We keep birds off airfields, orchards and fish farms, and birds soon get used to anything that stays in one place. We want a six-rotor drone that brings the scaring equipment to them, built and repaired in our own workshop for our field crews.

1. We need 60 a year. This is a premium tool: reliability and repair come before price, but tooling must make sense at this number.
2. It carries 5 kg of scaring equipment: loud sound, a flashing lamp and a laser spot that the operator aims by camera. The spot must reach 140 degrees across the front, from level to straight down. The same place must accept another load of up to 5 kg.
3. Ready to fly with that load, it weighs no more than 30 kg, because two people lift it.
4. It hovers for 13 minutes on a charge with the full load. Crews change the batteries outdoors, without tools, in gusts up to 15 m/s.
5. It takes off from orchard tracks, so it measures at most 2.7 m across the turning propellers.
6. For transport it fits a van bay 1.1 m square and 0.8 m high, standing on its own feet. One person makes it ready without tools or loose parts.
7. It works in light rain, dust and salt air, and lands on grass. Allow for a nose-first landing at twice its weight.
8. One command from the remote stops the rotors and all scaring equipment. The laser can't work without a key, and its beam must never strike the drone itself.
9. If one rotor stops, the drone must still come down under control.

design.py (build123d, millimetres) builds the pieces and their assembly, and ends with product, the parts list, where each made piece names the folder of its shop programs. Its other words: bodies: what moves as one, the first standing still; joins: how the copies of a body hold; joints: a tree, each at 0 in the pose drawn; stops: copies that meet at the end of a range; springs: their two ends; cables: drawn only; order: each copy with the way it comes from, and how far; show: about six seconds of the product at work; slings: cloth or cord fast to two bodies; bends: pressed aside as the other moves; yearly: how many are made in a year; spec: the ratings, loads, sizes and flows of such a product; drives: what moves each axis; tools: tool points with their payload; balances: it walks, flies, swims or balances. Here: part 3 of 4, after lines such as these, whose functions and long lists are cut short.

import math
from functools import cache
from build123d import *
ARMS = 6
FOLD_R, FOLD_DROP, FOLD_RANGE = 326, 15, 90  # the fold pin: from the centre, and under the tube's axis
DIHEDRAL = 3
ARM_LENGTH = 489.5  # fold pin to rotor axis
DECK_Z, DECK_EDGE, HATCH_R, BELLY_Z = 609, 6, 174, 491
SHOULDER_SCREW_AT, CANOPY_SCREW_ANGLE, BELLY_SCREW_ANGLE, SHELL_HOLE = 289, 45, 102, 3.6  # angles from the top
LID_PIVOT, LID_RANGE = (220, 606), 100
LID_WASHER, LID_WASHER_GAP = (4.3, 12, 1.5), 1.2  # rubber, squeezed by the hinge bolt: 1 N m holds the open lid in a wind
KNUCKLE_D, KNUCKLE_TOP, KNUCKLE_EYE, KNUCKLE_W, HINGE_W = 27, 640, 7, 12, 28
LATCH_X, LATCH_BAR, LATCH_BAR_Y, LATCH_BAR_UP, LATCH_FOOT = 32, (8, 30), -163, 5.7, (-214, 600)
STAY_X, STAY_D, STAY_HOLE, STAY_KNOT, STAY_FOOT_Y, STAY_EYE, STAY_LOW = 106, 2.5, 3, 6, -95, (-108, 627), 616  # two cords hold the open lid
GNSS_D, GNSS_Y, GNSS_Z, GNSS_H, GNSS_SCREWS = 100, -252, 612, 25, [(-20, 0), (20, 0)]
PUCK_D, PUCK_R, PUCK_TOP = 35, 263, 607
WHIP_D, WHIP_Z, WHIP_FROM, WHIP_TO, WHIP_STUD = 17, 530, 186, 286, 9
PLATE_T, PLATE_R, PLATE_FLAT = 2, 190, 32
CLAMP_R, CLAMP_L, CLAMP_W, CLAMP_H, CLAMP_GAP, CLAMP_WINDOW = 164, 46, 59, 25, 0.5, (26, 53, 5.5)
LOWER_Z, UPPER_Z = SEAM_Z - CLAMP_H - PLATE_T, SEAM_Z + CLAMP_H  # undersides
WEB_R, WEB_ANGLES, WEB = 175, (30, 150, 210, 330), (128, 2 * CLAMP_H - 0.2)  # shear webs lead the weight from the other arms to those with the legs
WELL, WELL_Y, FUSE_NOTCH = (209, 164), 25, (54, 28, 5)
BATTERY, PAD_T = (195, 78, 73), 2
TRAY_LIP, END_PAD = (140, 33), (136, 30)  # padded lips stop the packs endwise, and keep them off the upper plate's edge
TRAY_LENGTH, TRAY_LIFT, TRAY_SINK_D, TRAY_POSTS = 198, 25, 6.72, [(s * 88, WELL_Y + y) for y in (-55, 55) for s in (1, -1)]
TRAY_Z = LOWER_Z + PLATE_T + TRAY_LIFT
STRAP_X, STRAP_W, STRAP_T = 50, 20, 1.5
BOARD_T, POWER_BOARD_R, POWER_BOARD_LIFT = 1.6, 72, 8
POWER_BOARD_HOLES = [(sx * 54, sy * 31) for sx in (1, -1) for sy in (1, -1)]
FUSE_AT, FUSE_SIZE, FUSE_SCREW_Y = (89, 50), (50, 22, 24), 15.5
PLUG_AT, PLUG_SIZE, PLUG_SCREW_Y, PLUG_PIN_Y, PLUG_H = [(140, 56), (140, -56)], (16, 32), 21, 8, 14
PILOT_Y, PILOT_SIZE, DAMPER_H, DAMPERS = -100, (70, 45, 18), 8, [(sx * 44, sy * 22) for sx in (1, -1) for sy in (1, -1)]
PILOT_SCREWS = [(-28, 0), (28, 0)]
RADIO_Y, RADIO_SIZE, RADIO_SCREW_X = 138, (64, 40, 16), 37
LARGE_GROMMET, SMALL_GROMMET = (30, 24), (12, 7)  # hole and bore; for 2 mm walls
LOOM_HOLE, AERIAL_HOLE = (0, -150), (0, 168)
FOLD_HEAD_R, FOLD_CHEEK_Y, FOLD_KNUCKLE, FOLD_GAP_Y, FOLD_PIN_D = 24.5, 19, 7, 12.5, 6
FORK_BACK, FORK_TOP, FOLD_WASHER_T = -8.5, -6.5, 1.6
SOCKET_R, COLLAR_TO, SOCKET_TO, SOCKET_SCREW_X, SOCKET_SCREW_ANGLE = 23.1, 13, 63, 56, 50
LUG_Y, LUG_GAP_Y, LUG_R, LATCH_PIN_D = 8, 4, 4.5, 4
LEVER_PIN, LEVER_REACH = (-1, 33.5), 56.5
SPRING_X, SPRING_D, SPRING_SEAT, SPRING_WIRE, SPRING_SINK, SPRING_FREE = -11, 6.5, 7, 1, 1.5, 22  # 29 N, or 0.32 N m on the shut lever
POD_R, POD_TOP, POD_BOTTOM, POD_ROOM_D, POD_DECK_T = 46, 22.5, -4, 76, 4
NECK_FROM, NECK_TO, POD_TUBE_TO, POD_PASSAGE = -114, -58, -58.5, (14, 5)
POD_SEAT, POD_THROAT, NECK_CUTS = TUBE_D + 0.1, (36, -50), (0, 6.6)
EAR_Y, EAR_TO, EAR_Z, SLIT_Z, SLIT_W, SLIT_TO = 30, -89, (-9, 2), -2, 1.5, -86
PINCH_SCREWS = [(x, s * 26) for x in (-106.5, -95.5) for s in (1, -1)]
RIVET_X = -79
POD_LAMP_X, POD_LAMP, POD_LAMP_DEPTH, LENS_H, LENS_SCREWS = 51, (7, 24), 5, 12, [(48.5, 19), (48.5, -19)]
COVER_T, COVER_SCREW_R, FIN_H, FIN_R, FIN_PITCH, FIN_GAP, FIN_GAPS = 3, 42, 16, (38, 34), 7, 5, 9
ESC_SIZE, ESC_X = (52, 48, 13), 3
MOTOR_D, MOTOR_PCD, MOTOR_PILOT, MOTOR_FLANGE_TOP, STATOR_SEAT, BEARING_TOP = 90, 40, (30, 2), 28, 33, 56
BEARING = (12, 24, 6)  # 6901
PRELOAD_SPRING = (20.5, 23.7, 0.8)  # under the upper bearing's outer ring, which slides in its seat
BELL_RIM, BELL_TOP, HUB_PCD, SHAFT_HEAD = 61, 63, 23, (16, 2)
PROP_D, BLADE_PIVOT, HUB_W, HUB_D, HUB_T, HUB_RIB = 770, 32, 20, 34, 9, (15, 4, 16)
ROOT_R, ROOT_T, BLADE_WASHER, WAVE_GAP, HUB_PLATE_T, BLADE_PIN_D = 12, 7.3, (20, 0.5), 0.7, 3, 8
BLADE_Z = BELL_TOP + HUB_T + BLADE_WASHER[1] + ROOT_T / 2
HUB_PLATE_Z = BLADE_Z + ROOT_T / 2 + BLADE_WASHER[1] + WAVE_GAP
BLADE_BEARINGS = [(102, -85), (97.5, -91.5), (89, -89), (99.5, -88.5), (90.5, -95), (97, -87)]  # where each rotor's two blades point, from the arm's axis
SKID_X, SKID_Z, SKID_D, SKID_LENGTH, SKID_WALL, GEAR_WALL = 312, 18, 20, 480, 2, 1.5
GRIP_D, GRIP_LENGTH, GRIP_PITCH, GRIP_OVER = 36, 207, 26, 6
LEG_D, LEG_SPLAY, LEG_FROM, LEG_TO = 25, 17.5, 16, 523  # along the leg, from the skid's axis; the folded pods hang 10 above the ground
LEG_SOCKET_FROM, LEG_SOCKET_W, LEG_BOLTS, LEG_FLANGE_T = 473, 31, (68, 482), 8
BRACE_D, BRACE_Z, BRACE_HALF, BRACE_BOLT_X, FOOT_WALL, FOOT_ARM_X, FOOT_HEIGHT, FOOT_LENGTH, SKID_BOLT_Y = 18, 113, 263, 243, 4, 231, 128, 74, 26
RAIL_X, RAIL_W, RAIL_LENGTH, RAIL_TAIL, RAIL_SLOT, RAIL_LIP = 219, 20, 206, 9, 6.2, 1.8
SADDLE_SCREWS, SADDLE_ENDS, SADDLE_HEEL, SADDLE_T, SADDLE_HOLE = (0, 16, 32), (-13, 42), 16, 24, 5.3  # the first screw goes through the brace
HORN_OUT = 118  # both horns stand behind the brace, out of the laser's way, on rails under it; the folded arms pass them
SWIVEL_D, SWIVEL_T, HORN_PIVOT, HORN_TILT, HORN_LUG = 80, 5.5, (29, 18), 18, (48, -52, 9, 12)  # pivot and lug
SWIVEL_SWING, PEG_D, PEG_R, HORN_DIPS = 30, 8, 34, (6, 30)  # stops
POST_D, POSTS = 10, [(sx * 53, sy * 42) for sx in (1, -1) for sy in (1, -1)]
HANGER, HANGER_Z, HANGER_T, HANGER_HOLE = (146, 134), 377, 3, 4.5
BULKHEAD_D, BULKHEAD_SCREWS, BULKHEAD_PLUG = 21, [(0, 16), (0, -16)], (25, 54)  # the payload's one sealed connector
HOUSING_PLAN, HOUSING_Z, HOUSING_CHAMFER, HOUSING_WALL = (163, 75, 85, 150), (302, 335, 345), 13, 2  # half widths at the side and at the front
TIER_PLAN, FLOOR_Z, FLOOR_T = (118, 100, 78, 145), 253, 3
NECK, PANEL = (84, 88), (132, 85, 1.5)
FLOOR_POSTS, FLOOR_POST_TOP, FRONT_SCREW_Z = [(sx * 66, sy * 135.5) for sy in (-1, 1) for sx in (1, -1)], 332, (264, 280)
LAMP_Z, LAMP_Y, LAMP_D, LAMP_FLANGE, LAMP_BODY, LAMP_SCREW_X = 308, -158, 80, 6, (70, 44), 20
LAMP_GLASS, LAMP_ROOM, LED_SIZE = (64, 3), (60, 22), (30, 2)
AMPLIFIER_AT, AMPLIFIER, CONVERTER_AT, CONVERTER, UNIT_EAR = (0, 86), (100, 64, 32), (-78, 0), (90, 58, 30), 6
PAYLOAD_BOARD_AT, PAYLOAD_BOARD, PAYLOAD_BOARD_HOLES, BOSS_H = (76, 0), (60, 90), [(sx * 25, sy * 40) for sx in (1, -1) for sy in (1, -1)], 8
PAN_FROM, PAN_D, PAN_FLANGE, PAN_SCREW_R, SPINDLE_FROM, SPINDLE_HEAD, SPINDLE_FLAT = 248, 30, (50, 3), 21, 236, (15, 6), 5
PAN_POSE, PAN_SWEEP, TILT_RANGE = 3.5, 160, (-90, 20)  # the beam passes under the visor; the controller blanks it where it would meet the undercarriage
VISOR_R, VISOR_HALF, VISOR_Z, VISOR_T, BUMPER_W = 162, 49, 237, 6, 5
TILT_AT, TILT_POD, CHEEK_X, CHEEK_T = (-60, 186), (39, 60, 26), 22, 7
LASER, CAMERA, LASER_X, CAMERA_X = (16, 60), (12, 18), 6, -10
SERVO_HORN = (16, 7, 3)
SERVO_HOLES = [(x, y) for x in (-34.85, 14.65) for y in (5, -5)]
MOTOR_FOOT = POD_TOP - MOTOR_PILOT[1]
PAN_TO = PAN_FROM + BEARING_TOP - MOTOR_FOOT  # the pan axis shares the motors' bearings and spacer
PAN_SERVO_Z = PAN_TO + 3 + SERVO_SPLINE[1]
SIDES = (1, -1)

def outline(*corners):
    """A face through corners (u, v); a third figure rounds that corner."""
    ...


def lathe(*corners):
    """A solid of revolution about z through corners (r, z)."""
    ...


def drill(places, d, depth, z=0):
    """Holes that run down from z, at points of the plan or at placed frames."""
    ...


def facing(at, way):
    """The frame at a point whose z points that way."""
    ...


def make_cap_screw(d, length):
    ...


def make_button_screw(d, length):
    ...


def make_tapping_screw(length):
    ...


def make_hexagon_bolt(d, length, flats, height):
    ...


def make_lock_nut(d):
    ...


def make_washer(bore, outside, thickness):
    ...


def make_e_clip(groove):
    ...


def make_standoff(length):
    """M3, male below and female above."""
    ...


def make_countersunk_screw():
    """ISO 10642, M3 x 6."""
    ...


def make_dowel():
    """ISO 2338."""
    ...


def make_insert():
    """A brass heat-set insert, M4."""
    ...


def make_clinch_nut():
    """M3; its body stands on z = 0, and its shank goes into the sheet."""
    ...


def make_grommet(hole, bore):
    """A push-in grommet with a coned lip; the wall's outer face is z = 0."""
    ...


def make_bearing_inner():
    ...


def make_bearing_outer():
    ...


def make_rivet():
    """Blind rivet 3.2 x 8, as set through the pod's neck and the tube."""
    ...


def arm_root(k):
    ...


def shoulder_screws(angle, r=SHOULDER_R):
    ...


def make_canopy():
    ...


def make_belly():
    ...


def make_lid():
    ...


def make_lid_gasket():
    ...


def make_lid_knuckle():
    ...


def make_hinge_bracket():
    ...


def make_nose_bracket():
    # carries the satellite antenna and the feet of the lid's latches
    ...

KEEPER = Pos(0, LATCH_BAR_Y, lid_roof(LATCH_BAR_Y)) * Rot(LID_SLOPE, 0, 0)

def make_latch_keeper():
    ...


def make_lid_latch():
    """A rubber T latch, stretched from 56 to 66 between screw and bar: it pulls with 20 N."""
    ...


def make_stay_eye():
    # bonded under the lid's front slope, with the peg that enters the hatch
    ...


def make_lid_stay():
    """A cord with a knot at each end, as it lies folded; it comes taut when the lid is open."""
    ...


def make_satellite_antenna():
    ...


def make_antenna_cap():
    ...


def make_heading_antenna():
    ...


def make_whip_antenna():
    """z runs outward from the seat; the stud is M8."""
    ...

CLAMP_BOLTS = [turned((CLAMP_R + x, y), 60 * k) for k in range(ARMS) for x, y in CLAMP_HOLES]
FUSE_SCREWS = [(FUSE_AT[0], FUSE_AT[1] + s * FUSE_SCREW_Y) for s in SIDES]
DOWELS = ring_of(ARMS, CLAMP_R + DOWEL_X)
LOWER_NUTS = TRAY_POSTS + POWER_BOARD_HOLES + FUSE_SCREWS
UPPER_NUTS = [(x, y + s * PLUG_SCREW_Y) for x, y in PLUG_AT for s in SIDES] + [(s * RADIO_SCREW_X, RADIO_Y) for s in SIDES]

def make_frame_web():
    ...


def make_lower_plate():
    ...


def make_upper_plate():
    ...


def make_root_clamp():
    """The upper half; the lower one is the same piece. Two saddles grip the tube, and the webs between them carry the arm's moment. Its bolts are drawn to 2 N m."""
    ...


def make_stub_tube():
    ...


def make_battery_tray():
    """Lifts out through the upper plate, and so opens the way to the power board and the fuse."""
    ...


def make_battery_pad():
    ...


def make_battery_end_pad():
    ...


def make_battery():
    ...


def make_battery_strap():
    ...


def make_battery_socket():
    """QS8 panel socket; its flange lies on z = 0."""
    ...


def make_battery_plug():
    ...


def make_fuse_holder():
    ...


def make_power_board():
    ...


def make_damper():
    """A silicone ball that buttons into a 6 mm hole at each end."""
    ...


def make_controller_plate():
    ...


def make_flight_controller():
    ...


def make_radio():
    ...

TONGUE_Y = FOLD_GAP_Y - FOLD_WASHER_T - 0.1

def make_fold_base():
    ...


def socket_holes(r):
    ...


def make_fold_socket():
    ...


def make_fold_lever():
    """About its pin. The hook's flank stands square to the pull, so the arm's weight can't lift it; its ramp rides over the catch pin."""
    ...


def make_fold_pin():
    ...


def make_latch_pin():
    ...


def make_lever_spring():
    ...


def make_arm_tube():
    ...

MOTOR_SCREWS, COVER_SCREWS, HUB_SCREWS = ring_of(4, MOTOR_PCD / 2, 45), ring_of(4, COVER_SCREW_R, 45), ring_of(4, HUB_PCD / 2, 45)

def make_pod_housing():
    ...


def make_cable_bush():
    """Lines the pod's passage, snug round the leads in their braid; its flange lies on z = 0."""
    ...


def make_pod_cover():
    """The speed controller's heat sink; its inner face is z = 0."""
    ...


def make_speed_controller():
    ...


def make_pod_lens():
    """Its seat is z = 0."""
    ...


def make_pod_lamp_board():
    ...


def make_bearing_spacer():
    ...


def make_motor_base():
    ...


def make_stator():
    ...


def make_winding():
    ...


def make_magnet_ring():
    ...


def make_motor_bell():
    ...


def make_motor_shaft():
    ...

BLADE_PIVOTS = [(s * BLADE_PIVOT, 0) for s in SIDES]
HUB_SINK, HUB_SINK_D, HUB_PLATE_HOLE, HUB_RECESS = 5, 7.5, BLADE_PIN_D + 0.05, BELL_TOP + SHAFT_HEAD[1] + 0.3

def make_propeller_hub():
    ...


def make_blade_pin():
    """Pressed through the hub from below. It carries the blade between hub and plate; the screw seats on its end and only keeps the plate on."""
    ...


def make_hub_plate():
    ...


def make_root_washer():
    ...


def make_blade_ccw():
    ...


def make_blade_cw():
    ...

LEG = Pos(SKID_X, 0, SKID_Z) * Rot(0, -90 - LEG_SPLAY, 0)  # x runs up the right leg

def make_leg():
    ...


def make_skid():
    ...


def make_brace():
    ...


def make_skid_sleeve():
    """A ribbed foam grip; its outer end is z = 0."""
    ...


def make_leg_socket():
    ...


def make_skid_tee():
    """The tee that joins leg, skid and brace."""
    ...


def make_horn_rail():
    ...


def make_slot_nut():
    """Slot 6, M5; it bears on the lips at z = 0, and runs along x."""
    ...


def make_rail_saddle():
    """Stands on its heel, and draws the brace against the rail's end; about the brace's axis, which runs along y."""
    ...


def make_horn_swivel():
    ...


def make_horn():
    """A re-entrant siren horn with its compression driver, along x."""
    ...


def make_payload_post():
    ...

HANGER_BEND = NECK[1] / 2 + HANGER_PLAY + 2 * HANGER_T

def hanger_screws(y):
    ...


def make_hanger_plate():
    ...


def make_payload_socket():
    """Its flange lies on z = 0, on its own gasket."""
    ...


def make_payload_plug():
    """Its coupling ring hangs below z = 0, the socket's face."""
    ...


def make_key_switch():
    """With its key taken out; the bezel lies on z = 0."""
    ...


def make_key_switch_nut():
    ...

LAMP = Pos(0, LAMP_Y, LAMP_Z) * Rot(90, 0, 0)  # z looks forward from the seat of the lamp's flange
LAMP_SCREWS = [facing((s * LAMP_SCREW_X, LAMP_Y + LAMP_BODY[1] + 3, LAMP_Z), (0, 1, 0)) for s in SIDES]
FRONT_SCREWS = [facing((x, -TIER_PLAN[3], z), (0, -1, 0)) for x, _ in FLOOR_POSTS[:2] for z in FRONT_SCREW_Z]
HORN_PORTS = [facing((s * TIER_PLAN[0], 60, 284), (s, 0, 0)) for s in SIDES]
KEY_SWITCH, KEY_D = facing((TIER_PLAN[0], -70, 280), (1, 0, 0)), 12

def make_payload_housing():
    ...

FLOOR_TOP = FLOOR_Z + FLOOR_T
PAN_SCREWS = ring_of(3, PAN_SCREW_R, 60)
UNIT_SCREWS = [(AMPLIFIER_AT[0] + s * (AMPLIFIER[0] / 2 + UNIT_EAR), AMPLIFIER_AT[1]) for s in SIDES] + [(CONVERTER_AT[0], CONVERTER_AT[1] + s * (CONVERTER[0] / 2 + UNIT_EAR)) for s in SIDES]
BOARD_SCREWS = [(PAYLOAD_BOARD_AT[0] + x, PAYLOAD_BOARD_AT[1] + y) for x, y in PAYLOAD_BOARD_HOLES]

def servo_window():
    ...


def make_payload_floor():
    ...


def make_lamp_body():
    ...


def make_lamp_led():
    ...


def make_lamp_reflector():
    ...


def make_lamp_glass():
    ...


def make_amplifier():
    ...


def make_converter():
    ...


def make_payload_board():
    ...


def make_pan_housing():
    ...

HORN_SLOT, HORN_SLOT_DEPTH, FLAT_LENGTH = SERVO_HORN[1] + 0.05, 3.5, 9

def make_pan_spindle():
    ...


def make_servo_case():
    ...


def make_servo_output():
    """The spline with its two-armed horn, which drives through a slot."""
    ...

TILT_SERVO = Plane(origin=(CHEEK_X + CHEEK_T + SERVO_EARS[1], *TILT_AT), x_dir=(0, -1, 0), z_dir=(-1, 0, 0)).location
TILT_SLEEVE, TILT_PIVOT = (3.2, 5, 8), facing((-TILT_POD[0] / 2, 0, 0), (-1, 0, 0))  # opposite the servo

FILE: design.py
def make_laser_head():
    y, z = TILT_AT
    with BuildPart() as head:
        with BuildSketch(Plane.XY.offset(VISOR_Z)):  # the visor
            add(outline((-14, 7), (-30, -14), (-36, -110), (-VISOR_HALF, -128), (-VISOR_HALF, -170), (VISOR_HALF, -170), (VISOR_HALF, -128), (36, -110), (30, -14), (14, 7)))
            Circle(16)
            Circle(VISOR_R, mode=Mode.INTERSECT)
            with Locations([(s * 40, -146) for s in SIDES]):
                SlotOverall(11, 6, rotation=90, mode=Mode.SUBTRACT)
        extrude(amount=VISOR_T)
        add(lathe((0, SPINDLE_FROM), (12, SPINDLE_FROM), (12, PAN_FROM - 3), (7.8, PAN_FROM - 3), (7.8, PAN_FROM), (0, PAN_FROM)))
        with BuildSketch(Plane.XY.offset(SPINDLE_FROM)):
            Circle(BEARING[0] / 2 + 0.15)
            with Locations((SPINDLE_FLAT + 0.15, 0)):
                Rectangle(5, 20, align=(Align.MIN, Align.CENTER), mode=Mode.SUBTRACT)
        extrude(amount=9, mode=Mode.SUBTRACT)
        drill([(0, 0)], BEARING[0] + 0.3, PAN_FROM - SPINDLE_FROM - 8.6, PAN_FROM)
        with BuildSketch(Plane.YZ.offset(CHEEK_X)):  # the cheeks
            add(outline((y - 21, VISOR_Z), (y - 21, z - 15, 6), (y + 42, z - 15, 6), (y + 42, VISOR_Z)))
        extrude(amount=CHEEK_T)
        with BuildSketch(Plane.YZ.offset(-TILT_POD[0] / 2 - 0.4)):
            add(outline((y - 21, VISOR_Z), (y - 9, z - 9, 7), (y + 9, z - 9, 7), (y + 21, VISOR_Z)))
        extrude(amount=-CHEEK_T)
        extrude(TILT_SERVO * servo_window(), amount=12, dir=(-1, 0, 0), mode=Mode.SUBTRACT)
        drill([TILT_SERVO * Pos(x, v, 12) for x, v in SERVO_HOLES], 2.3, 12)
        drill([facing((0, y, z), (1, 0, 0))], TILT_SLEEVE[1] + 0.3, 40)
    return head.part


def make_visor_bumper():
    with BuildPart() as bumper:
        with BuildSketch():
            Circle(VISOR_R + BUMPER_W)
            Circle(VISOR_R, mode=Mode.SUBTRACT)
            Rectangle(2 * VISOR_HALF, 2 * VISOR_R, align=(Align.CENTER, Align.MAX), mode=Mode.INTERSECT)
        extrude(amount=VISOR_T)
    return bumper.part


def make_laser_pod():
    # about the tilt axis, looking along -y
    width, length, height = TILT_POD
    with BuildPart() as pod:
        Box(width, length, height)
        fillet(pod.edges().filter_by(Axis.Y), 6)
        drill([facing((LASER_X, -length / 2, 0), (0, -1, 0))], LASER[0] + 0.3, length)
        drill([facing((CAMERA_X, -length / 2, 0), (0, -1, 0))], CAMERA[0] + 0.3, CAMERA[1])
        drill([facing((CAMERA_X + 2, -length / 2, 0), (0, -1, 0))], 5, length)
        with BuildSketch(Plane.YZ.offset(width / 2)):
            SlotOverall(SERVO_HORN[0] + 0.4, SERVO_HORN[1] + 0.25)
        extrude(amount=-HORN_SLOT_DEPTH, mode=Mode.SUBTRACT)
        drill([TILT_PIVOT], 2.3, 10)
    return pod.part


def make_optic(d, length):
    """A laser or camera module; its window looks up z from z = 0."""
    with BuildPart() as module:
        add(lathe((0, -1), (d / 2 - 2, -1), (d / 2 - 2, 0), (d / 2, 0), (d / 2, -length), (0, -length)))
    return module.part


# ---------------------------------------------------------------- places

EACH = range(ARMS)
BLACK, RED = EACH[:4], EACH[4:]  # the two arms at the nose have red joints
CCW, CW = EACH[::2], EACH[1::2]
FLIP = Rot(180, 0, 0)
ACROSS = Rot(90, 0, 0)  # z points to -y
BASES = [arm_root(k) * Pos(FOLD_R, 0, 0) for k in EACH]
LIMBS = [base * Pos(0, 0, -FOLD_DROP) * Rot(0, -DIHEDRAL, 0) * Pos(0, 0, FOLD_DROP) for base in BASES]
LEVERS = [base * Pos(LEVER_PIN[0], 0, LEVER_PIN[1]) for base in BASES]
FOLD_PINS = [base * Pos(0, 0, -FOLD_DROP) * ACROSS for base in BASES]
LATCH_PINS = [lever * Pos(x, 0, 0) * ACROSS for lever in LEVERS for x in (0, LEVER_REACH)]
PODS = [limb * Pos(ARM_LENGTH, 0, 0) for limb in LIMBS]
HUB_ANGLES = [(a + b + 180) / 2 for a, b in BLADE_BEARINGS]
ROTORS = [pod * Rot(0, 0, angle) for pod, angle in zip(PODS, HUB_ANGLES)]
BLADE_LAGS = [[(a - hub) * PROP_D / (PROP_D - 2 * BLADE_PIVOT), (b + 180 - hub) * PROP_D / (PROP_D - 2 * BLADE_PIVOT)] for (a, b), hub in zip(BLADE_BEARINGS, HUB_ANGLES)]
BLADES = [[ROTORS[k] * Rot(0, 0, 180 * i) * Pos(BLADE_PIVOT, 0, BLADE_Z) * Rot(0, 0, BLADE_LAGS[k][i]) for i in (0, 1)] for k in EACH]
HALVES = [Rot(0, 0, 0), Rot(0, 0, 180)]  # right and left
SADDLES = [Pos(s * RAIL_X, 0, BRACE_Z) * Rot(0, 0, 90) * FLIP for s in SIDES]
RAILS = [saddle * Pos(0, 0, (BRACE_D + RAIL_W) / 2) for saddle in SADDLES]
SWIVELS = [half * Pos(RAIL_X, s * HORN_OUT, rail.position.Z + RAIL_W / 2) for half, s, rail in zip(HALVES, SIDES, RAILS)]
HORN_PIVOTS = [swivel * Pos(HORN_PIVOT[0], 0, HORN_PIVOT[1]) for swivel in SWIVELS]
HORNS = [pivot * Rot(0, HORN_TILT, 0) * Pos(-HORN_LUG[0], 0, -HORN_LUG[1]) for pivot in HORN_PIVOTS]
HEAD = Rot(0, 0, PAN_POSE)
TILT = HEAD * Pos(0, *TILT_AT)
PAN_SERVO = Pos(0, 0, PAN_SERVO_Z) * FLIP
DECK = UPPER_Z + PLATE_T
PILOT_Z = DECK + DAMPER_H + PLATE_T
POWER_BOARD_Z = LOWER_Z + PLATE_T + POWER_BOARD_LIFT
UNIT_Z = FLOOR_TOP + BOSS_H
THROUGH_BOLTS = [p for p in CLAMP_BOLTS if abs(p[1]) > CLAMP_W]  # the others go into the leg sockets
GEAR_BOLTS = [  # each cross bolt's middle, and the width that it grips
    (LEG * facing((LEG_BOLTS[1], 0, 0), (0, -1, 0)), LEG_SOCKET_W), (LEG * facing((LEG_BOLTS[0], 0, 0), (0, -1, 0)), LEG_D + 2 * FOOT_WALL),
    (facing((BRACE_BOLT_X, 0, BRACE_Z), (0, -1, 0)), BRACE_D + 2 * FOOT_WALL), (facing((SKID_X, SKID_BOLT_Y, SKID_Z), (1, 0, 0)), SKID_D + 2 * FOOT_WALL),
]


def at(points, z, turn=Rot(0, 0, 0)):
    return [Pos(x, y, z) * turn for x, y in points]


def on(frames, *places):
    """Each of the places in each of the frames."""
    return [frame * place for frame in frames for place in places]


def copies(piece, places):
    return [place * piece for place in places]


if __name__ == "__main__":
    fold_base, fold_socket, fold_lever = make_fold_base(), make_fold_socket(), make_fold_lever()
    inner_ring, outer_ring, large_washer = make_bearing_inner(), make_bearing_outer(), make_washer(5.3, 15, 1)
    servo_case, servo_output = make_servo_case(), make_servo_output()
    bearing_places = on(PODS, Pos(0, 0, MOTOR_FOOT), Pos(0, 0, BEARING_TOP - BEARING[2])) + [Pos(0, 0, PAN_FROM), Pos(0, 0, PAN_TO - BEARING[2])]
    shaft_ends = on(ROTORS, Pos(0, 0, MOTOR_FOOT) * FLIP) + [Pos(0, 0, SPINDLE_FROM) * FLIP]
    saddle_seats, swivel_seats = on(RAILS, *[Pos(x, 0, -RAIL_W / 2 - SADDLE_T) * FLIP for x in SADDLE_SCREWS]), on(SWIVELS, Pos(0, 0, SWIVEL_T))
    horn_seats = on(on(HORN_PIVOTS, ACROSS, ACROSS * FLIP), Pos(0, 0, HORN_LUG[3] / 2 + 5))
    assembly = Compound(children=[
        Pos(0, 0, LOWER_Z) * make_lower_plate(),  # Lower plate-1
        Pos(0, 0, UPPER_Z) * make_upper_plate(),  # Upper plate-1
        *copies(make_root_clamp(), [arm_root(k) * Pos(CLAMP_R, 0, 0) * turn for turn in (FLIP, Rot(0, 0, 0)) for k in EACH]),  # Root clamp
        *copies(make_dowel(), at(DOWELS, LOWER_Z + 0.2)),  # Root dowel
        *copies(make_frame_web(), [Rot(0, 0, angle + 90) * Pos(0, PLATE_T / 2 - WEB_R, LOWER_Z + PLATE_T + WEB[1] / 2) * ACROSS for angle in WEB_ANGLES]),  # Frame web
        *copies(make_clinch_nut(), at(LOWER_NUTS, LOWER_Z, FLIP) + at(UPPER_NUTS, UPPER_Z, FLIP)),  # Clinch nut
        *copies(make_cap_screw(4, 60), at(THROUGH_BOLTS, DECK)),  # Clamp bolt
        *copies(make_lock_nut(4), at(THROUGH_BOLTS, LOWER_Z, FLIP)),  # Clamp nut
        *copies(make_cap_screw(4, 60), at([p for p in CLAMP_BOLTS if p not in THROUGH_BOLTS], DECK)),  # Undercarriage bolt, thread lock
        *copies(make_stub_tube(), [arm_root(k) for k in EACH]),  # Stub tube
        *copies(make_standoff(POWER_BOARD_LIFT), at(POWER_BOARD_HOLES, LOWER_Z + PLATE_T)),  # Board standoff
        Pos(0, 0, POWER_BOARD_Z) * make_power_board(),  # Power board-1
        *copies(make_standoff(TRAY_LIFT), at(TRAY_POSTS, LOWER_Z + PLATE_T)),  # Tray standoff
        Pos(0, 0, TRAY_Z) * make_battery_tray(),  # Battery tray-1
        Pos(0, WELL_Y, TRAY_Z + PLATE_T) * make_battery_pad(),  # Battery pad-1
        *copies(make_battery_end_pad(), [Pos(s * (TRAY_LENGTH / 2 + PLATE_T), WELL_Y, TRAY_Z + 2 * PLATE_T + END_PAD[1] / 2) * Rot(0, 0, -90 * s) * ACROSS for s in SIDES]),  # Battery end pad
        *copies(make_battery(), at([(0, WELL_Y + s * BATTERY[1] / 2) for s in SIDES], TRAY_Z + PLATE_T + PAD_T)),  # Battery
        *copies(make_battery_strap(), at([(s * STRAP_X, WELL_Y) for s in SIDES], TRAY_Z)),  # Battery strap
        *copies(make_battery_socket(), at(PLUG_AT, DECK)),  # Battery socket
        *copies(make_battery_plug(), at(PLUG_AT, DECK + 3)),  # Battery plug
        *copies(make_damper(), at([(x, PILOT_Y + y) for x, y in DAMPERS], DECK)),  # Damper
        Pos(0, PILOT_Y, DECK + DAMPER_H) * make_controller_plate(),  # Controller plate-1
        Pos(0, PILOT_Y, PILOT_Z) * make_flight_controller(),  # Flight controller-1
        Pos(0, RADIO_Y, DECK) * make_radio(),  # Radio-1
        Pos(*FUSE_AT, LOWER_Z + PLATE_T) * make_fuse_holder(),  # Main fuse-1
        *copies(make_button_screw(3, 6), at(POWER_BOARD_HOLES, POWER_BOARD_Z + BOARD_T) + at(FUSE_SCREWS, LOWER_Z + PLATE_T + 2) + at(UPPER_NUTS[4:], DECK + 2)
                + at([(x, PILOT_Y + y) for x, y in PILOT_SCREWS], DECK + DAMPER_H, FLIP)),  # Deck screw, thread lock
        *copies(make_button_screw(3, 8), at(UPPER_NUTS[:4], DECK + 3)),  # Flange screw, thread lock
        *copies(make_countersunk_screw(), at(TRAY_POSTS, TRAY_Z + PLATE_T)),  # Tray screw, thread lock
        *copies(make_grommet(*LARGE_GROMMET), [Pos(*LOOM_HOLE, DECK), Pos(0, 0, BELLY_Z) * FLIP]),  # Large grommet
        *copies(make_grommet(*SMALL_GROMMET), [Pos(*AERIAL_HOLE, DECK), *HORN_PORTS]),  # Small grommet
        make_canopy(),  # Canopy-1
        make_belly(),  # Belly-1
        *copies(make_button_screw(3, 6), shoulder_screws(CANOPY_SCREW_ANGLE) + shoulder_screws(BELLY_SCREW_ANGLE)),  # Shell screw, nylon patch
        Pos(0, 0, DECK_Z) * make_lid_gasket(),  # Lid gasket-1
        make_lid(),  # Lid-1
        make_lid_knuckle(),  # Lid knuckle-1
        make_hinge_bracket(),  # Hinge bracket-1
        *copies(make_stay_eye(), [Pos(s * STAY_X, 0, 0) for s in SIDES]),  # Stay eye
        *copies(make_lid_stay(), [Pos(s * STAY_X, 0, 0) for s in SIDES]),  # Lid stay
        *copies(make_washer(*LID_WASHER), [facing((s * (KNUCKLE_W + LID_WASHER_GAP - LID_WASHER[2]) / 2, *LID_PIVOT), (s, 0, 0)) for s in SIDES]),  # Lid friction washer
        facing((HINGE_W / 2, *LID_PIVOT), (1, 0, 0)) * make_cap_screw(4, 35),  # Lid bolt-1
        facing((-HINGE_W / 2, *LID_PIVOT), (-1, 0, 0)) * make_lock_nut(4),  # Lid nut-1
        make_nose_bracket(),  # Nose bracket-1
        *copies(make_latch_keeper(), [Pos(s * LATCH_X, 0, 0) * KEEPER for s in SIDES]),  # Latch keeper
        *copies(make_lid_latch(), [Pos(s * LATCH_X, 0, 0) for s in SIDES]),  # Lid latch
        *copies(make_tapping_screw(9.5), at([(s * LATCH_X, LATCH_FOOT[0]) for s in SIDES], LATCH_FOOT[1] + 3)),  # Latch screw
        Pos(0, GNSS_Y, GNSS_Z) * make_satellite_antenna(),  # Satellite antenna-1
        *copies(make_button_screw(3, 10), at([(x, GNSS_Y + y) for x, y in GNSS_SCREWS], GNSS_Z - 4, FLIP)),  # Antenna screw
        *copies(make_antenna_cap(), HALVES),  # Antenna cap
        *copies(make_heading_antenna(), on(HALVES, Pos(PUCK_R, 0, PUCK_TOP - 1.5))),  # Heading antenna

        *copies(make_whip_antenna(), on(HALVES, facing((WHIP_FROM, 0, WHIP_Z), (1, 0, 0)))),  # Whip antenna
        *copies(fold_base, [BASES[k] for k in BLACK]),  # Fold base
        *copies(fold_base, [BASES[k] for k in RED]),  # Front fold base
        *copies(fold_socket, [LIMBS[k] for k in BLACK]),  # Fold socket
        *copies(fold_socket, [LIMBS[k] for k in RED]),  # Front fold socket
        *copies(fold_lever, [LEVERS[k] for k in BLACK]),  # Fold lever
        *copies(fold_lever, [LEVERS[k] for k in RED]),  # Front fold lever
        *copies(make_fold_pin(), on(FOLD_PINS, Pos(0, 0, FOLD_CHEEK_Y))),  # Fold pin
        *copies(make_e_clip(4), on(FOLD_PINS, Pos(0, 0, -FOLD_CHEEK_Y - 0.12) * FLIP * Rot(0, 0, -90))),  # Fold pin clip
        *copies(make_washer(6.4, 12, FOLD_WASHER_T), on(FOLD_PINS, Pos(0, 0, TONGUE_Y + 0.05), FLIP * Pos(0, 0, TONGUE_Y + 0.05))),  # Fold washer
        *copies(make_latch_pin(), on(LATCH_PINS, Pos(0, 0, LUG_Y))),  # Latch pin
        *copies(make_e_clip(3.2), on(LATCH_PINS, Pos(0, 0, -LUG_Y - 0.12) * FLIP * Rot(0, 0, 90))),  # Latch pin clip
        *copies(make_lever_spring(), on(BASES, Pos(LEVER_PIN[0] + SPRING_X, 0, FOLD_HEAD_R - SPRING_SINK))),  # Lever spring
        *copies(make_arm_tube(), LIMBS),  # Arm tube
        *copies(make_button_screw(3, 5), on(LIMBS, *socket_holes(SOCKET_R))),  # Socket screw, thread lock
        *copies(make_pod_housing(), PODS),  # Pod housing
        *copies(make_cap_screw(3, 10), on(PODS, *at(PINCH_SCREWS, EAR_Z[1]))),  # Pinch screw, thread lock
        *copies(make_rivet(), on(PODS, Pos(RIVET_X, 0, POD_TOP))),  # Pod rivet
        *copies(make_cable_bush(), on(PODS, facing((POD_THROAT[1], 0, POD_PASSAGE[1]), (-1, 0, 0)))),  # Cable bush
        *copies(make_pod_cover(), on(PODS, Pos(0, 0, POD_BOTTOM))),  # Pod cover
        *copies(make_speed_controller(), on(PODS, Pos(ESC_X, 0, POD_BOTTOM))),  # Speed controller
        *copies(make_pod_lamp_board(), on(PODS, Pos(POD_LAMP_X, 0, POD_BOTTOM + POD_LAMP_DEPTH) * FLIP)),  # Pod lamp board
        *copies(make_pod_lens(), on(PODS, Pos(0, 0, POD_BOTTOM))),  # Pod lens
        *copies(make_cap_screw(3, 8), on(PODS, *at(COVER_SCREWS + LENS_SCREWS, POD_BOTTOM - COVER_T, FLIP))),  # Pod screw, nylon patch
        *copies(make_motor_base(), PODS),  # Motor base
        *copies(make_cap_screw(4, 12), on(PODS, *at(MOTOR_SCREWS, POD_TOP - POD_DECK_T, FLIP))),  # Motor screw, thread lock
        *copies(make_stator(), PODS),  # Motor stator
        *copies(make_winding(), PODS),  # Motor winding
        *copies(make_magnet_ring(), ROTORS),  # Motor rotor ring
        *copies(make_motor_bell(), ROTORS),  # Motor bell
        *copies(make_motor_shaft(), ROTORS),  # Motor shaft
        *copies(inner_ring, bearing_places),  # Bearing inner ring
        *copies(outer_ring, bearing_places),  # Bearing outer ring
        *copies(make_washer(*PRELOAD_SPRING), on(bearing_places[1::2], FLIP)),  # Bearing wave washer
        *copies(make_bearing_spacer(), on(bearing_places[::2], Pos(0, 0, BEARING[2]))),  # Bearing spacer
        *copies(large_washer, shaft_ends),  # End washer
        *copies(make_button_screw(5, 10), on(shaft_ends, Pos(0, 0, 1))),  # End screw, thread lock
        *copies(make_propeller_hub(), ROTORS),  # Propeller hub
        *copies(make_cap_screw(4, 10), on(ROTORS, *at(HUB_SCREWS, BELL_TOP + HUB_T - HUB_SINK))),  # Hub screw, thread lock
        *copies(make_hub_plate(), on(ROTORS, Pos(0, 0, HUB_PLATE_Z))),  # Hub plate
        *copies(make_root_washer(), on(ROTORS, *[Pos(x, y, z) for z in (BELL_TOP + HUB_T, BLADE_Z + ROOT_T / 2) for x, y in BLADE_PIVOTS])),  # Root washer
        *copies(make_washer(8.4, 15, 0.5), on(ROTORS, *at(BLADE_PIVOTS, HUB_PLATE_Z - WAVE_GAP))),  # Wave washer
        *copies(make_blade_pin(), on(ROTORS, *at(BLADE_PIVOTS, 0))),  # Blade pin
        *copies(make_button_screw(5, 8), on(ROTORS, *at(BLADE_PIVOTS, HUB_PLATE_Z + HUB_PLATE_T))),  # Root screw, thread lock
        *copies(make_blade_ccw(), [place for k in CCW for place in BLADES[k]]),  # Propeller blade CCW
        *copies(make_blade_cw(), [place for k in CW for place in BLADES[k]]),  # Propeller blade CW
        *copies(make_leg_socket(), HALVES),  # Leg socket
        *copies(make_leg(), on(HALVES, LEG)),  # Leg
        *copies(make_skid_tee(), HALVES),  # Skid tee
        *copies(make_skid(), on(HALVES, Pos(SKID_X, 0, SKID_Z) * Rot(0, 0, 90))),  # Skid
        *copies(make_skid_sleeve(), on(HALVES, *[facing((SKID_X, s * (SKID_LENGTH / 2 + GRIP_OVER), SKID_Z), (0, s, 0)) for s in SIDES])),  # Skid sleeve
        Pos(0, 0, BRACE_Z) * make_brace(),  # Brace-1
        *copies(make_cap_screw(4, 40), on(HALVES, *[place * Pos(0, 0, grip / 2) for place, grip in GEAR_BOLTS[:2]])),  # Leg bolt
        *copies(make_cap_screw(4, 35), on(HALVES, *[place * Pos(0, 0, grip / 2) for place, grip in GEAR_BOLTS[2:]])),  # Tee bolt
        *copies(make_lock_nut(4), on(HALVES, *[place * FLIP * Pos(0, 0, grip / 2) for place, grip in GEAR_BOLTS])),  # Gear nut
        *copies(make_horn_rail(), RAILS),  # Horn rail
        *copies(make_rail_saddle(), SADDLES),  # Rail saddle
        *copies(make_slot_nut(), on(RAILS, *[Pos(x, 0, RAIL_LIP - RAIL_W / 2) * FLIP for x in SADDLE_SCREWS]) + on(SWIVELS, Pos(0, 0, -RAIL_LIP) * Rot(0, 0, 90))),  # Slot nut
        *copies(large_washer, saddle_seats + swivel_seats),  # Clamp washer
        *copies(make_cap_screw(5, 30), on(saddle_seats, Pos(0, 0, 1))),  # Saddle screw, thread lock
        *copies(make_horn_swivel(), SWIVELS),  # Horn swivel
        *copies(make_hexagon_bolt(5, 12, 8, 3.5), on(swivel_seats, Pos(0, 0, 1))),  # Swivel bolt, nylon patch
        *copies(make_horn(), HORNS),  # Horn
        *copies(make_washer(6.4, 12, 1.6), horn_seats),  # Horn washer
        *copies(make_cap_screw(6, 35), on(horn_seats[::2], Pos(0, 0, 1.6))),  # Horn bolt
        *copies(make_lock_nut(6), on(horn_seats[1::2], Pos(0, 0, 1.6))),  # Horn nut
        *copies(make_payload_post(), at(POSTS, HANGER_Z + HANGER_T)),  # Payload post
        *copies(make_button_screw(4, 10), at(POSTS, LOWER_Z + PLATE_T) + at(POSTS, HANGER_Z, FLIP)),  # Post screw, thread lock
        Pos(0, 0, HANGER_Z) * make_hanger_plate(),  # Hanger plate-1
        make_payload_housing(),  # Payload housing-1
        make_payload_floor(),  # Payload floor-1
        *copies(make_tapping_screw(9.5), at(FLOOR_POSTS, FLOOR_POST_TOP + 3) + FRONT_SCREWS + at(BULKHEAD_SCREWS, HANGER_Z + 3)),  # Housing screw
        *copies(make_insert(), hanger_screws(NECK[1] / 2)),  # Hanger insert
        *copies(make_button_screw(4, 10), hanger_screws(HANGER_BEND - HANGER_T)),  # Hanger screw, nylon patch
        Pos(0, 0, HANGER_Z) * make_payload_socket(),  # Payload socket-1
        Pos(0, 0, HANGER_Z + 13) * make_payload_plug(),  # Payload plug-1
        KEY_SWITCH * make_key_switch(),  # Laser key switch-1
        KEY_SWITCH * Pos(0, 0, -HOUSING_WALL) * FLIP * make_key_switch_nut(),  # Panel nut-1
        LAMP * make_lamp_body(),  # Lamp body-1
        LAMP * Pos(0, 0, LAMP_FLANGE - LAMP_ROOM[1]) * make_lamp_led(),  # Lamp LED-1
        LAMP * Pos(0, 0, LAMP_FLANGE - LAMP_ROOM[1]) * make_lamp_reflector(),  # Lamp reflector-1
        LAMP * Pos(0, 0, LAMP_FLANGE - LAMP_GLASS[1] - 0.5) * make_lamp_glass(),  # Lamp glass-1
        *copies(make_button_screw(4, 10), LAMP_SCREWS),  # Lamp screw, thread lock
        Pos(*AMPLIFIER_AT, UNIT_Z) * make_amplifier(),  # Amplifier-1
        Pos(*CONVERTER_AT, UNIT_Z) * Rot(0, 0, 90) * make_converter(),  # Converter-1
        Pos(*PAYLOAD_BOARD_AT, UNIT_Z) * make_payload_board(),  # Payload board-1
        *copies(make_tapping_screw(9.5), at(UNIT_SCREWS, UNIT_Z + 2) + at(BOARD_SCREWS, UNIT_Z + BOARD_T) + at(PAN_SCREWS, FLOOR_Z - PAN_FLANGE[1], FLIP)),  # Floor screw
        make_pan_housing(),  # Pan housing-1
        HEAD * make_pan_spindle(),  # Pan spindle-1
        *copies(servo_case, [PAN_SERVO, HEAD * TILT_SERVO]),  # Servo case
        *copies(servo_output, [HEAD * PAN_SERVO, HEAD * TILT_SERVO]),  # Servo output
        *copies(make_tapping_screw(9.5), on([PAN_SERVO, HEAD * TILT_SERVO], *at(SERVO_HOLES, 0, FLIP))),  # Servo screw
        HEAD * make_laser_head(),  # Laser head-1
        HEAD * Pos(0, 0, VISOR_Z) * make_visor_bumper(),  # Visor bumper-1
        TILT * make_laser_pod(),  # Laser pod-1
        TILT * TILT_PIVOT * make_washer(*TILT_SLEEVE),  # Tilt sleeve-1
        TILT * TILT_PIVOT * Pos(0, 0, TILT_SLEEVE[2]) * make_tapping_screw(16),  # Tilt screw-1
        TILT * Pos(LASER_X, -TILT_POD[1] / 2, 0) * ACROSS * make_optic(*LASER),  # Laser module-1
        TILT * Pos(CAMERA_X, -TILT_POD[1] / 2, 0) * ACROSS * make_optic(*CAMERA),  # Camera-1
    ])


# ---------------------------------------------------------------- product

X, Y, Z = (1, 0, 0), (0, 1, 0), (0, 0, 1)
BACK_X, BACK_Y, BACK_Z = (-1, 0, 0), (0, -1, 0), (0, 0, -1)
WORLD = Location()
FOLD_PIECES = [("Fold {}", k) for k in BLACK] + [("Front fold {}", k) for k in range(len(RED))]
DECK_SCREW, FLANGE_SCREW, TRAY_SCREW, SOCKET_SCREW, PINCH_SCREW, MOTOR_SCREW, END_SCREW, HUB_SCREW, ROOT_SCREW, SADDLE_SCREW, POST_SCREW, LAMP_SCREW = (
    f"{name} screw, thread lock" for name in ("Deck", "Flange", "Tray", "Socket", "Pinch", "Motor", "End", "Hub", "Root", "Saddle", "Post", "Lamp"))
UNDERCARRIAGE_BOLT = "Undercarriage bolt, thread lock"
SHELL_SCREW, POD_SCREW, SWIVEL_BOLT, PAYLOAD_SCREW = (f"{name}, nylon patch" for name in ("Shell screw", "Pod screw", "Swivel bolt", "Hanger screw"))  # liquid thread lock would craze ASA and resin; swivel and payload are loosened again and again


def spot(frame, x=0, y=0, z=0):
    return [round(v, 3) for v in (frame * Pos(x, y, z)).position]


def way(frame, direction):
    return [round(v, 5) for v in ((frame * Pos(*direction)).position - frame.position).normalized()]


def one(piece, k=0):
    return f"{piece}-{k + 1}"


def some(piece, count, k=0, skip=0):
    """The k-th run of so many copies."""
    return [one(piece, skip + count * k + i) for i in range(count)]


def fold(part, k):
    family, number = FOLD_PIECES[k]
    return one(family.format(part), number)


def blades(k):
    return some("Propeller blade CW" if k in CW else "Propeller blade CCW", 2, k // 2)


def made(folder, material, finish, **more):
    return {"folder": folder, "material": material, "finish": finish, **more}


def bought(name, material, finish, grams, **more):
    return {"bought": name, "material": material, "finish": finish, "grams": grams, **more}


def standard(name, finish="blackened steel"):
    return {"bought": name, "finish": finish}


def thread(d, pitch, start, end, male=False, at=(0, 0)):
    return {"male": male, "d": d, "pitch": pitch, "from": [*at, start], "to": [*at, end]}


def standoff(length, grams):
    return bought(f"brass hexagon spacer M3, {length} long, male and female", "brass", "brass", grams, threads=[thread(3, 0.5, -0.75, -6, True), thread(3, 0.5, length, length - 6)])


ALLOY, SHEET, STAINLESS, PIN_STEEL = "aluminium 6061-T6", "aluminium 5052-H32", "stainless steel 303", "stainless steel 420"
JET, CRIMSON, WHITE, SOOT = "#131317 anodised", "#b3162a anodised", "#f2f4f6 plastic", "#16171b plastic"
MOTOR_KIT = "frameless outrunner motor kit 81 x 18, 36 slots, 40 poles, 100 KV, 12S, sensorless, 1.9 N m"
SERVO_UNIT = "sealed digital servo, standard size, metal gears 275:1, potentiometer, 180 deg, 5 V, 2 N m"
LARGE_WASHER = bought("large or penny washer ISO7093 M5, 15 x 1, zinc steel", "mild steel", "zinc steel", 1.21)

PIECES = {
    "Lower plate": made("lower_plate", ALLOY, JET),
    "Upper plate": made("upper_plate", ALLOY, JET),
    "Root clamp": made("root_clamp", ALLOY, JET),
    "Root dowel": standard("ISO2338 4x10", "stainless steel"),
    "Frame web": made("frame_web", ALLOY, JET),
    "Clamp bolt": standard("ISO4762 M4x60"),
    "Clamp nut": standard("ISO10511 M4", "stainless steel"),
    UNDERCARRIAGE_BOLT: standard("ISO4762 M4x60"),
    "Clinch nut": standard("CLINCH M3", "zinc steel"),
    "Stub tube": made("stub_tube", ALLOY, JET),
    "Board standoff": standoff(POWER_BOARD_LIFT, 1.78),
    "Power board": made("power_board", "FR4", "green"),
    "Tray standoff": standoff(TRAY_LIFT, 5.57),
    "Battery tray": made("battery_tray", SHEET, JET),
    "Battery pad": made("battery_pad", "foam", SOOT),
    "Battery end pad": made("battery_end_pad", "foam", SOOT),
    "Battery": bought("lithium polymer battery 6S 22.2 V 18 Ah 15C, 400 Wh, with protection board and thermistor", "lithium polymer", "#2b3a55 plastic", 2200),
    "Battery strap": bought("hook-and-loop battery strap 20 x 650", "fabric", "black", 12, flexible=True),
    "Battery socket": bought("QS8 panel socket, 8 mm contacts, 150 A, 300 A peak", "PA6", SOOT, 22),
    "Battery plug": bought("QS8-S anti-spark plug, 8 mm contacts, 150 A, 300 A peak", "PA6", SOOT, 22),
    "Damper": bought("silicone damper ball 13 x 8, for 6 mm holes", "silicone", "#3d7fd0 plastic", 1.2),
    "Controller plate": made("controller_plate", SHEET, JET),
    "Flight controller": bought("flight controller 5 V, with IMU, barometer, dual-antenna RTK receiver and ADS-B input", "aluminium", "dark grey paint", 75, threads=[thread(3, 0.5, 0, 6, at=p) for p in PILOT_SCREWS]),
    "Radio": bought("video and control radio link 2.4 GHz, 5 V 6 W, two antenna ports", "aluminium", "dark grey paint", 70),
    DECK_SCREW: standard("ISO7380 M3x6", "stainless steel"),
    FLANGE_SCREW: standard("ISO7380 M3x8", "stainless steel"),
    TRAY_SCREW: standard("ISO10642 M3x6", "stainless steel"),
    "Main fuse": bought("bolt-down MIDI fuse 125 A 58 V in its covered holder", "PA6", SOOT, 32),
    "Large grommet": bought("push-in cable grommet with coned lip, for a 30 mm hole in a 2 mm wall", "rubber EPDM", SOOT, 2.6),
    "Small grommet": bought("push-in cable grommet with coned lip, for a 12 mm hole in a 2 mm wall", "rubber EPDM", SOOT, 0.85),
    "Canopy": made("canopy", "ASA", WHITE),
    "Belly": made("belly", "ASA", WHITE),
    SHELL_SCREW: standard("ISO7380 M3x6", "#b3162a paint"),
    "Lid gasket": made("lid_gasket", "foam", "#c9cce6 plastic"),
    "Lid": made("lid", "ASA", WHITE),
    "Lid knuckle": made("lid_knuckle", "PA12", "#c0222c plastic"),
    "Hinge bracket": made("hinge_bracket", "PA12", WHITE),
    "Stay eye": made("stay_eye", "PA12", WHITE),
    "Lid stay": bought("braided polyester cord 2.5 mm, 1.3 kN, knotted", "fabric", "black", 2.5, flexible=True),
    "Lid friction washer": bought("rubber washer M4, 4.3 x 12 x 1.5, 60 Shore A", "rubber EPDM", SOOT, 0.18),
    "Lid bolt": standard("ISO4762 M4x35", "stainless steel"),
    "Lid nut": standard("ISO10511 M4", "stainless steel"),
    "Nose bracket": made("nose_bracket", "PA12", WHITE),
    "Latch keeper": made("latch_keeper", "PA12", WHITE),
    "Lid latch": bought("rubber T-handle draw latch 56 mm", "rubber EPDM", "#c0222c plastic", 7),
    "Latch screw": standard("TAPPING 2.9x9.5", "stainless steel"),
    "Satellite antenna": bought("multi-band GNSS antenna with its own receiver and compass, CAN, 100 x 25, 5 V", "ASA", WHITE, 110, threads=[thread(3, 0.5, 0, 7, at=p) for p in GNSS_SCREWS]),
    "Antenna screw": standard("ISO7380 M3x10", "stainless steel"),
    "Antenna cap": made("antenna_cap", "PA12", WHITE),
    "Heading antenna": bought("active L1/L5 GNSS antenna, stacked patch 18 x 18 on a 27 mm ground plane, 28 dB amplifier, U.FL lead", "ceramic", "beige", 10),
    "Whip antenna": bought("2.4 GHz stub antenna 17 x 100, M8 stud", "ASA", SOOT, 22, threads=[thread(8, 1.25, 0, -WHIP_STUD, True)]),
    "Fold base": made("fold_base", ALLOY, JET),
    "Front fold base": made("fold_base", ALLOY, CRIMSON),
    "Fold socket": made("fold_socket", ALLOY, JET),
    "Front fold socket": made("fold_socket", ALLOY, CRIMSON),
    "Fold lever": made("fold_lever", "aluminium 7075-T6", JET),
    "Front fold lever": made("fold_lever", "aluminium 7075-T6", CRIMSON),
    "Fold pin": made("fold_pin", PIN_STEEL, "stainless steel"),
    "Fold pin clip": standard("DIN6799 4", "stainless steel"),
    "Fold washer": bought("ptfe washer M6, 6.4 x 12 x 1.6", "ptfe", "white plastic", 0.281),
    "Latch pin": made("latch_pin", PIN_STEEL, "stainless steel"),
    "Latch pin clip": standard("DIN6799 3.2", "stainless steel"),
    "Lever spring": made("lever_spring", "stainless steel 304", "stainless steel"),
    "Arm tube": made("arm_tube", ALLOY, "#f2f4f6 paint"),
    SOCKET_SCREW: standard("ISO7380 M3x5", "#b3162a paint"),
    "Pod housing": made("pod_housing", ALLOY, JET),
    PINCH_SCREW: standard("ISO4762 M3x10", "stainless steel"),
    "Pod rivet": bought("blind rivet 3.2 x 8, dome, aluminium, grip 3.5 to 5", "aluminium AlMg3.5", "aluminium", 0.41, set=True),
    "Cable bush": bought("rubber cable grommet, sleeve type, for a 14 mm hole", "rubber EPDM", SOOT, 0.9),
    "Pod cover": made("pod_cover", ALLOY, JET),
    "Speed controller": bought("field-oriented speed controller 12S 80 A, potted, with current telemetry and 12 V lamp output", "epoxy", SOOT, 55),
    "Pod lamp board": made("pod_lamp_board", "FR4", "white"),
    "Pod lens": made("pod_lens", "resin", "#e4e6ea plastic"),
    POD_SCREW: standard("ISO4762 M3x8", "stainless steel"),
    "Motor base": made("motor_base", ALLOY, JET),
    MOTOR_SCREW: standard("ISO4762 M4x12", "stainless steel"),
    "Motor stator": bought(MOTOR_KIT, "laminated silicon steel", "steel", 215),
    "Motor winding": bought(MOTOR_KIT, "copper", "copper", 120),
    "Motor rotor ring": bought(MOTOR_KIT, "steel ring with neodymium magnets", "#131317 paint", 175),
    "Motor bell": made("motor_bell", ALLOY, JET),
    "Motor shaft": made("motor_shaft", STAINLESS, "stainless steel"),
    "Bearing inner ring": standard("BEARING 6901", "steel"),
    "Bearing outer ring": standard("BEARING 6901", "steel"),
    "Bearing wave washer": bought("wave spring washer 20.5 x 23.7 for a 24 mm bearing seat, free height 2, 60 N at 0.8", "stainless spring steel", "stainless steel", 0.3),
    "Bearing spacer": made("bearing_spacer", ALLOY, "aluminium"),
    "End washer": LARGE_WASHER,
    END_SCREW: standard("ISO7380 M5x10", "stainless steel"),
    "Propeller hub": made("propeller_hub", ALLOY, JET),
    HUB_SCREW: standard("ISO4762 M4x10", "stainless steel"),
    "Hub plate": made("hub_plate", ALLOY, JET),
    "Root washer": made("root_washer", "PTFE", SOOT),
    "Wave washer": bought("wave spring washer 8.4 x 15, three waves, free height 1.4, 60 N at 0.7", "stainless spring steel", "stainless steel", 0.3),
    "Blade pin": made("blade_pin", STAINLESS, "stainless steel"),
    ROOT_SCREW: standard("ISO7380 M5x8", "stainless steel"),
    "Propeller blade CCW": made("blade_ccw", "PA6-GF30", "#23262e plastic"),
    "Propeller blade CW": made("blade_cw", "PA6-GF30", "#23262e plastic"),
    "Leg socket": made("leg_socket", ALLOY, JET),
    "Leg": made("leg", ALLOY, JET),
    "Skid tee": made("skid_tee", "PA12", SOOT),
    "Skid": made("skid", ALLOY, JET),
    "Skid sleeve": bought("ribbed foam grip 36 x 207, for 20 mm tube", "foam", "#231a1e plastic", 14),
    "Brace": made("brace", ALLOY, JET),
    "Leg bolt": standard("ISO4762 M4x40"),
    "Tee bolt": standard("ISO4762 M4x35"),
    "Gear nut": standard("ISO10511 M4", "stainless steel"),
    "Horn rail": made("horn_rail", "aluminium 6063-T6", JET),
    "Rail saddle": made("rail_saddle", "PA12", SOOT),
    "Slot nut": bought("hammer nut for 20 x 20 profile, slot 6, M5, steel", "mild steel", "zinc steel", 2.6, threads=[thread(5, 0.8, 1.2, -3.4)]),
    "Clamp washer": LARGE_WASHER,
    SADDLE_SCREW: standard("ISO4762 M5x30"),
    "Horn swivel": made("horn_swivel", "PA12", SOOT),
    SWIVEL_BOLT: standard("ISO4017 M5x12", "stainless steel"),
    "Horn": bought("siren horn loudspeaker with compression driver, 50 W, 8 ohm, IP66", "ABS", "#0e0f12 plastic", 1050),
    "Horn washer": standard("ISO7089 M6", "stainless steel"),
    "Horn bolt": standard("ISO4762 M6x35", "stainless steel"),
    "Horn nut": standard("ISO7040 M6", "stainless steel"),
    "Payload post": made("payload_post", ALLOY, "#22409a anodised"),
    POST_SCREW: standard("ISO7380 M4x10", "stainless steel"),
    "Hanger plate": made("hanger_plate", SHEET, JET),
    "Payload housing": made("payload_housing", "PA12", SOOT),
    "Payload floor": made("payload_floor", "PA12", SOOT),
    "Housing screw": standard("TAPPING 2.9x9.5", "stainless steel"),
    "Hanger insert": standard("INSERT M4x8", "brass"),
    PAYLOAD_SCREW: standard("ISO7380 M4x10", "stainless steel"),
    "Payload socket": bought("circular flange socket SP21 with gasket, 9 pins, keyed, 5 A a pin, IP68", "PA6", SOOT, 14, threads=[thread(BULKHEAD_D - 1, 1.5, 4, 13, True)]),
    "Payload plug": bought("circular cable plug SP21 with gland, 9 pins, keyed, 5 A a pin, IP68", "PA6", SOOT, 22, threads=[thread(BULKHEAD_D - 1, 1.5, -7, 0)]),
    "Laser key switch": bought("miniature key switch 12 mm, on-off, 1 A, IP65", "zinc", "chrome", 14, threads=[thread(KEY_D, 1, 0, -10, True)]),
    "Panel nut": bought("panel nut M12 x 1", "brass", "chrome", 2.8, threads=[thread(KEY_D, 1, 0, 3)]),
    "Lamp body": made("lamp_body", ALLOY, JET),
    "Lamp LED": bought("COB LED strobe module 12 V 10 W with driver", "aluminium", "#f2e23a plastic", 4),
    "Lamp reflector": bought("LED reflector 60 x 18", "PC", "chrome", 6),
    "Lamp glass": bought("toughened glass disc 64 x 3", "glass", "clear", 24),
    LAMP_SCREW: standard("ISO7380 M4x10", "stainless steel"),
    "Amplifier": bought("class D audio amplifier with sound player and boost converter, 12 V, 2 x 50 W into 8 ohm", "aluminium", "aluminium", 210),
    "Converter": bought("DC-DC converter 48 V to 12 V 15 A, 180 W, potted, with a 3.3 V enable input", "aluminium", "aluminium", 260),
    "Payload board": made("payload_board", "FR4", "green"),
    "Floor screw": standard("TAPPING 2.9x9.5", "stainless steel"),
    "Pan housing": made("pan_housing", ALLOY, JET),
    "Pan spindle": made("pan_spindle", ALLOY, "aluminium"),
    "Servo case": bought(SERVO_UNIT, "pa6, glass-filled", "black plastic", 58.8),
    "Servo output": bought(SERVO_UNIT, "brass", "brass", 1.2),
    "Servo screw": standard("TAPPING 2.9x9.5", "stainless steel"),
    "Laser head": made("laser_head", "PA12", SOOT),
    "Visor bumper": made("visor_bumper", "rubber EPDM", "#e6dc2e plastic"),
    "Laser pod": made("laser_pod", "PA12", SOOT),
    "Tilt sleeve": bought("round brass spacer 3.2 x 5 x 8", "brass", "brass", 0.8),
    "Tilt screw": standard("TAPPING 2.9x16", "stainless steel"),
    "Laser module": bought("green laser module 520 nm, 16 x 60, 5 V 1 W", "brass", "brass", 38),
    "Camera": bought("bullet camera module 12 x 18, 5 V", "aluminium", SOOT, 6),
}

BODIES = {"frame": ["Lower plate-1"]}
for k in EACH:
    BODIES[f"arm {k + 1}"] = [
        fold("socket", k), *[one(piece, k) for piece in ("Arm tube", "Pod housing", "Pod rivet", "Cable bush", "Pod cover", "Speed controller", "Pod lamp board", "Pod lens", "Motor base", "Motor stator", "Motor winding", "Bearing wave washer")],
        one("Latch pin", 2 * k + 1), one("Latch pin clip", 2 * k + 1), *some(SOCKET_SCREW, 2, k), *some(PINCH_SCREW, 4, k), *some(POD_SCREW, 6, k), *some(MOTOR_SCREW, 4, k), *some("Bearing outer ring", 2, k)]
    BODIES[f"lever {k + 1}"] = [fold("lever", k)]
    BODIES[f"rotor {k + 1}"] = [
        *[one(piece, k) for piece in ("Motor rotor ring", "Motor bell", "Motor shaft", "Bearing spacer", "End washer", END_SCREW, "Propeller hub", "Hub plate")],
        *some("Bearing inner ring", 2, k), *some(HUB_SCREW, 4, k), *some("Root washer", 4, k), *some("Wave washer", 2, k), *some("Blade pin", 2, k), *some(ROOT_SCREW, 2, k)]
    for i, blade in enumerate(blades(k)):
        BODIES[f"blade {k + 1}{'ab'[i]}"] = [blade]
HANDS = ("right", "left")
for i, hand in enumerate(HANDS):
    BODIES[f"{hand} swivel"] = [one(piece, i) for piece in ("Horn swivel", "Horn bolt", "Horn nut")] + some("Horn washer", 2, i)
    BODIES[f"{hand} horn"] = [one("Horn", i)]
BODIES["lid"] = ["Lid-1", "Lid knuckle-1", *some("Latch keeper", 2), *some("Stay eye", 2)]
BODIES["head"] = ["Pan spindle-1", "Laser head-1", "Visor bumper-1", "Servo output-1", "Servo case-2", *[one(piece, ARMS) for piece in ("Bearing spacer", "End washer", END_SCREW)], *some("Bearing inner ring", 2, ARMS), *some("Servo screw", 4, 1)]
BODIES["laser"] = ["Laser pod-1", "Servo output-2", "Tilt sleeve-1", "Tilt screw-1", "Laser module-1", "Camera-1"]

JOINS = [
    *[[a, b, how] for k in EACH for a, b, how in (
        (one("Stub tube", k), fold("base", k), "glue"), (one("Arm tube", k), fold("socket", k), "glue"), (one("Pod housing", k), one("Arm tube", k), "clamp"), (one("Pod rivet", k), one("Arm tube", k), "stake"),
        (one("Speed controller", k), one("Pod cover", k), "glue"), (one("Pod lamp board", k), one("Pod housing", k), "glue"), (one("Motor stator", k), one("Motor base", k), "glue"),
        (one("Motor rotor ring", k), one("Motor bell", k), "glue"), (one("Motor shaft", k), one("Motor bell", k), "press"), (one("Cable bush", k), one("Pod housing", k), "press"),
        (one("Root dowel", k), one("Root clamp", k), "press"), (one("Bearing outer ring", 2 * k), one("Motor base", k), "press"))],
    *[[pin, one("Propeller hub", k), "press"] for k in EACH for pin in some("Blade pin", 2, k)],
    [one("Bearing outer ring", 2 * ARMS), "Pan housing-1", "press"],
    *[[insert, "Payload housing-1", "press"] for insert in some("Hanger insert", 4)],  # set with heat
    ["Servo output-2", "Laser pod-1", "glue"],  # epoxy fills the play of the horn in its pocket; the servo still pulls off at its spline
    *[[piece, "Canopy-1", "glue"] for piece in ("Lid gasket-1", "Hinge bracket-1", "Nose bracket-1", *some("Antenna cap", 2))],
    *[[piece, "Lid-1", "glue"] for piece in ("Lid knuckle-1", *some("Latch keeper", 2), *some("Stay eye", 2))],
    *[[one("Lid stay", i), end, "tie"] for i in range(2) for end in ("Upper plate-1", one("Stay eye", i))],  # through a hole, with a stopper knot behind it
    *[[one("Clinch nut", i), "Lower plate-1" if i < len(LOWER_NUTS) else "Upper plate-1", "press"] for i in range(len(LOWER_NUTS + UPPER_NUTS))],
    *[[grommet, wall, "snap"] for grommet, wall in zip(some("Large grommet", 2) + some("Small grommet", 3), ("Upper plate-1", "Belly-1", "Upper plate-1", "Payload housing-1", "Payload housing-1"))],
    *[[a, b, how] for i in range(2) for a, b, how in (
        (one("Heading antenna", i), one("Antenna cap", i), "glue"),
        (one("Battery plug", i), one("Battery socket", i), "press"),  # plugged by hand, and held by its contacts
        *[(one("Battery strap", i), piece, "tie") for piece in ("Battery tray-1", *some("Battery", 2))])],  # drawn through a buckle and closed by hook and loop
    *[[sleeve, one("Skid", i), "press"] for i in range(2) for sleeve in some("Skid sleeve", 2, i)],
    *[[damper, plate, "snap"] for damper in some("Damper", 4) for plate in ("Upper plate-1", "Controller plate-1")],
    *[[piece, "Lamp body-1", "glue"] for piece in ("Lamp LED-1", "Lamp glass-1")],
    *[[piece, "Laser pod-1", "glue"] for piece in ("Laser module-1", "Camera-1")],
    *[[pad, "Battery tray-1", "glue"] for pad in ("Battery pad-1", *some("Battery end pad", 2))], ["Visor bumper-1", "Laser head-1", "glue"],
]

BLADE_SWING = 104  # each way, until the root's shoulder meets the hub's rib
SWIVEL_RANGES, HORN_RANGE = [(-22.5, SWIVEL_SWING), (-SWIVEL_SWING, 22.5)], [dip - HORN_TILT for dip in HORN_DIPS]  # the tees cut the swing short


def hinge(name, on_body, moves, frame, axis, limits=None, **more):
    return {"name": name, "type": "hinge", "on": on_body, "moves": moves, "at": spot(frame), "axis": way(frame, axis), **({"range": [round(v, 2) for v in limits]} if limits else {}), **more}


# The arms fold while the drone stands on its skids; a pod hangs outboard of its pin, so its weight keeps the arm on the stop
JOINTS, STOPS, SPRINGS, DRIVES = [], [], [], []
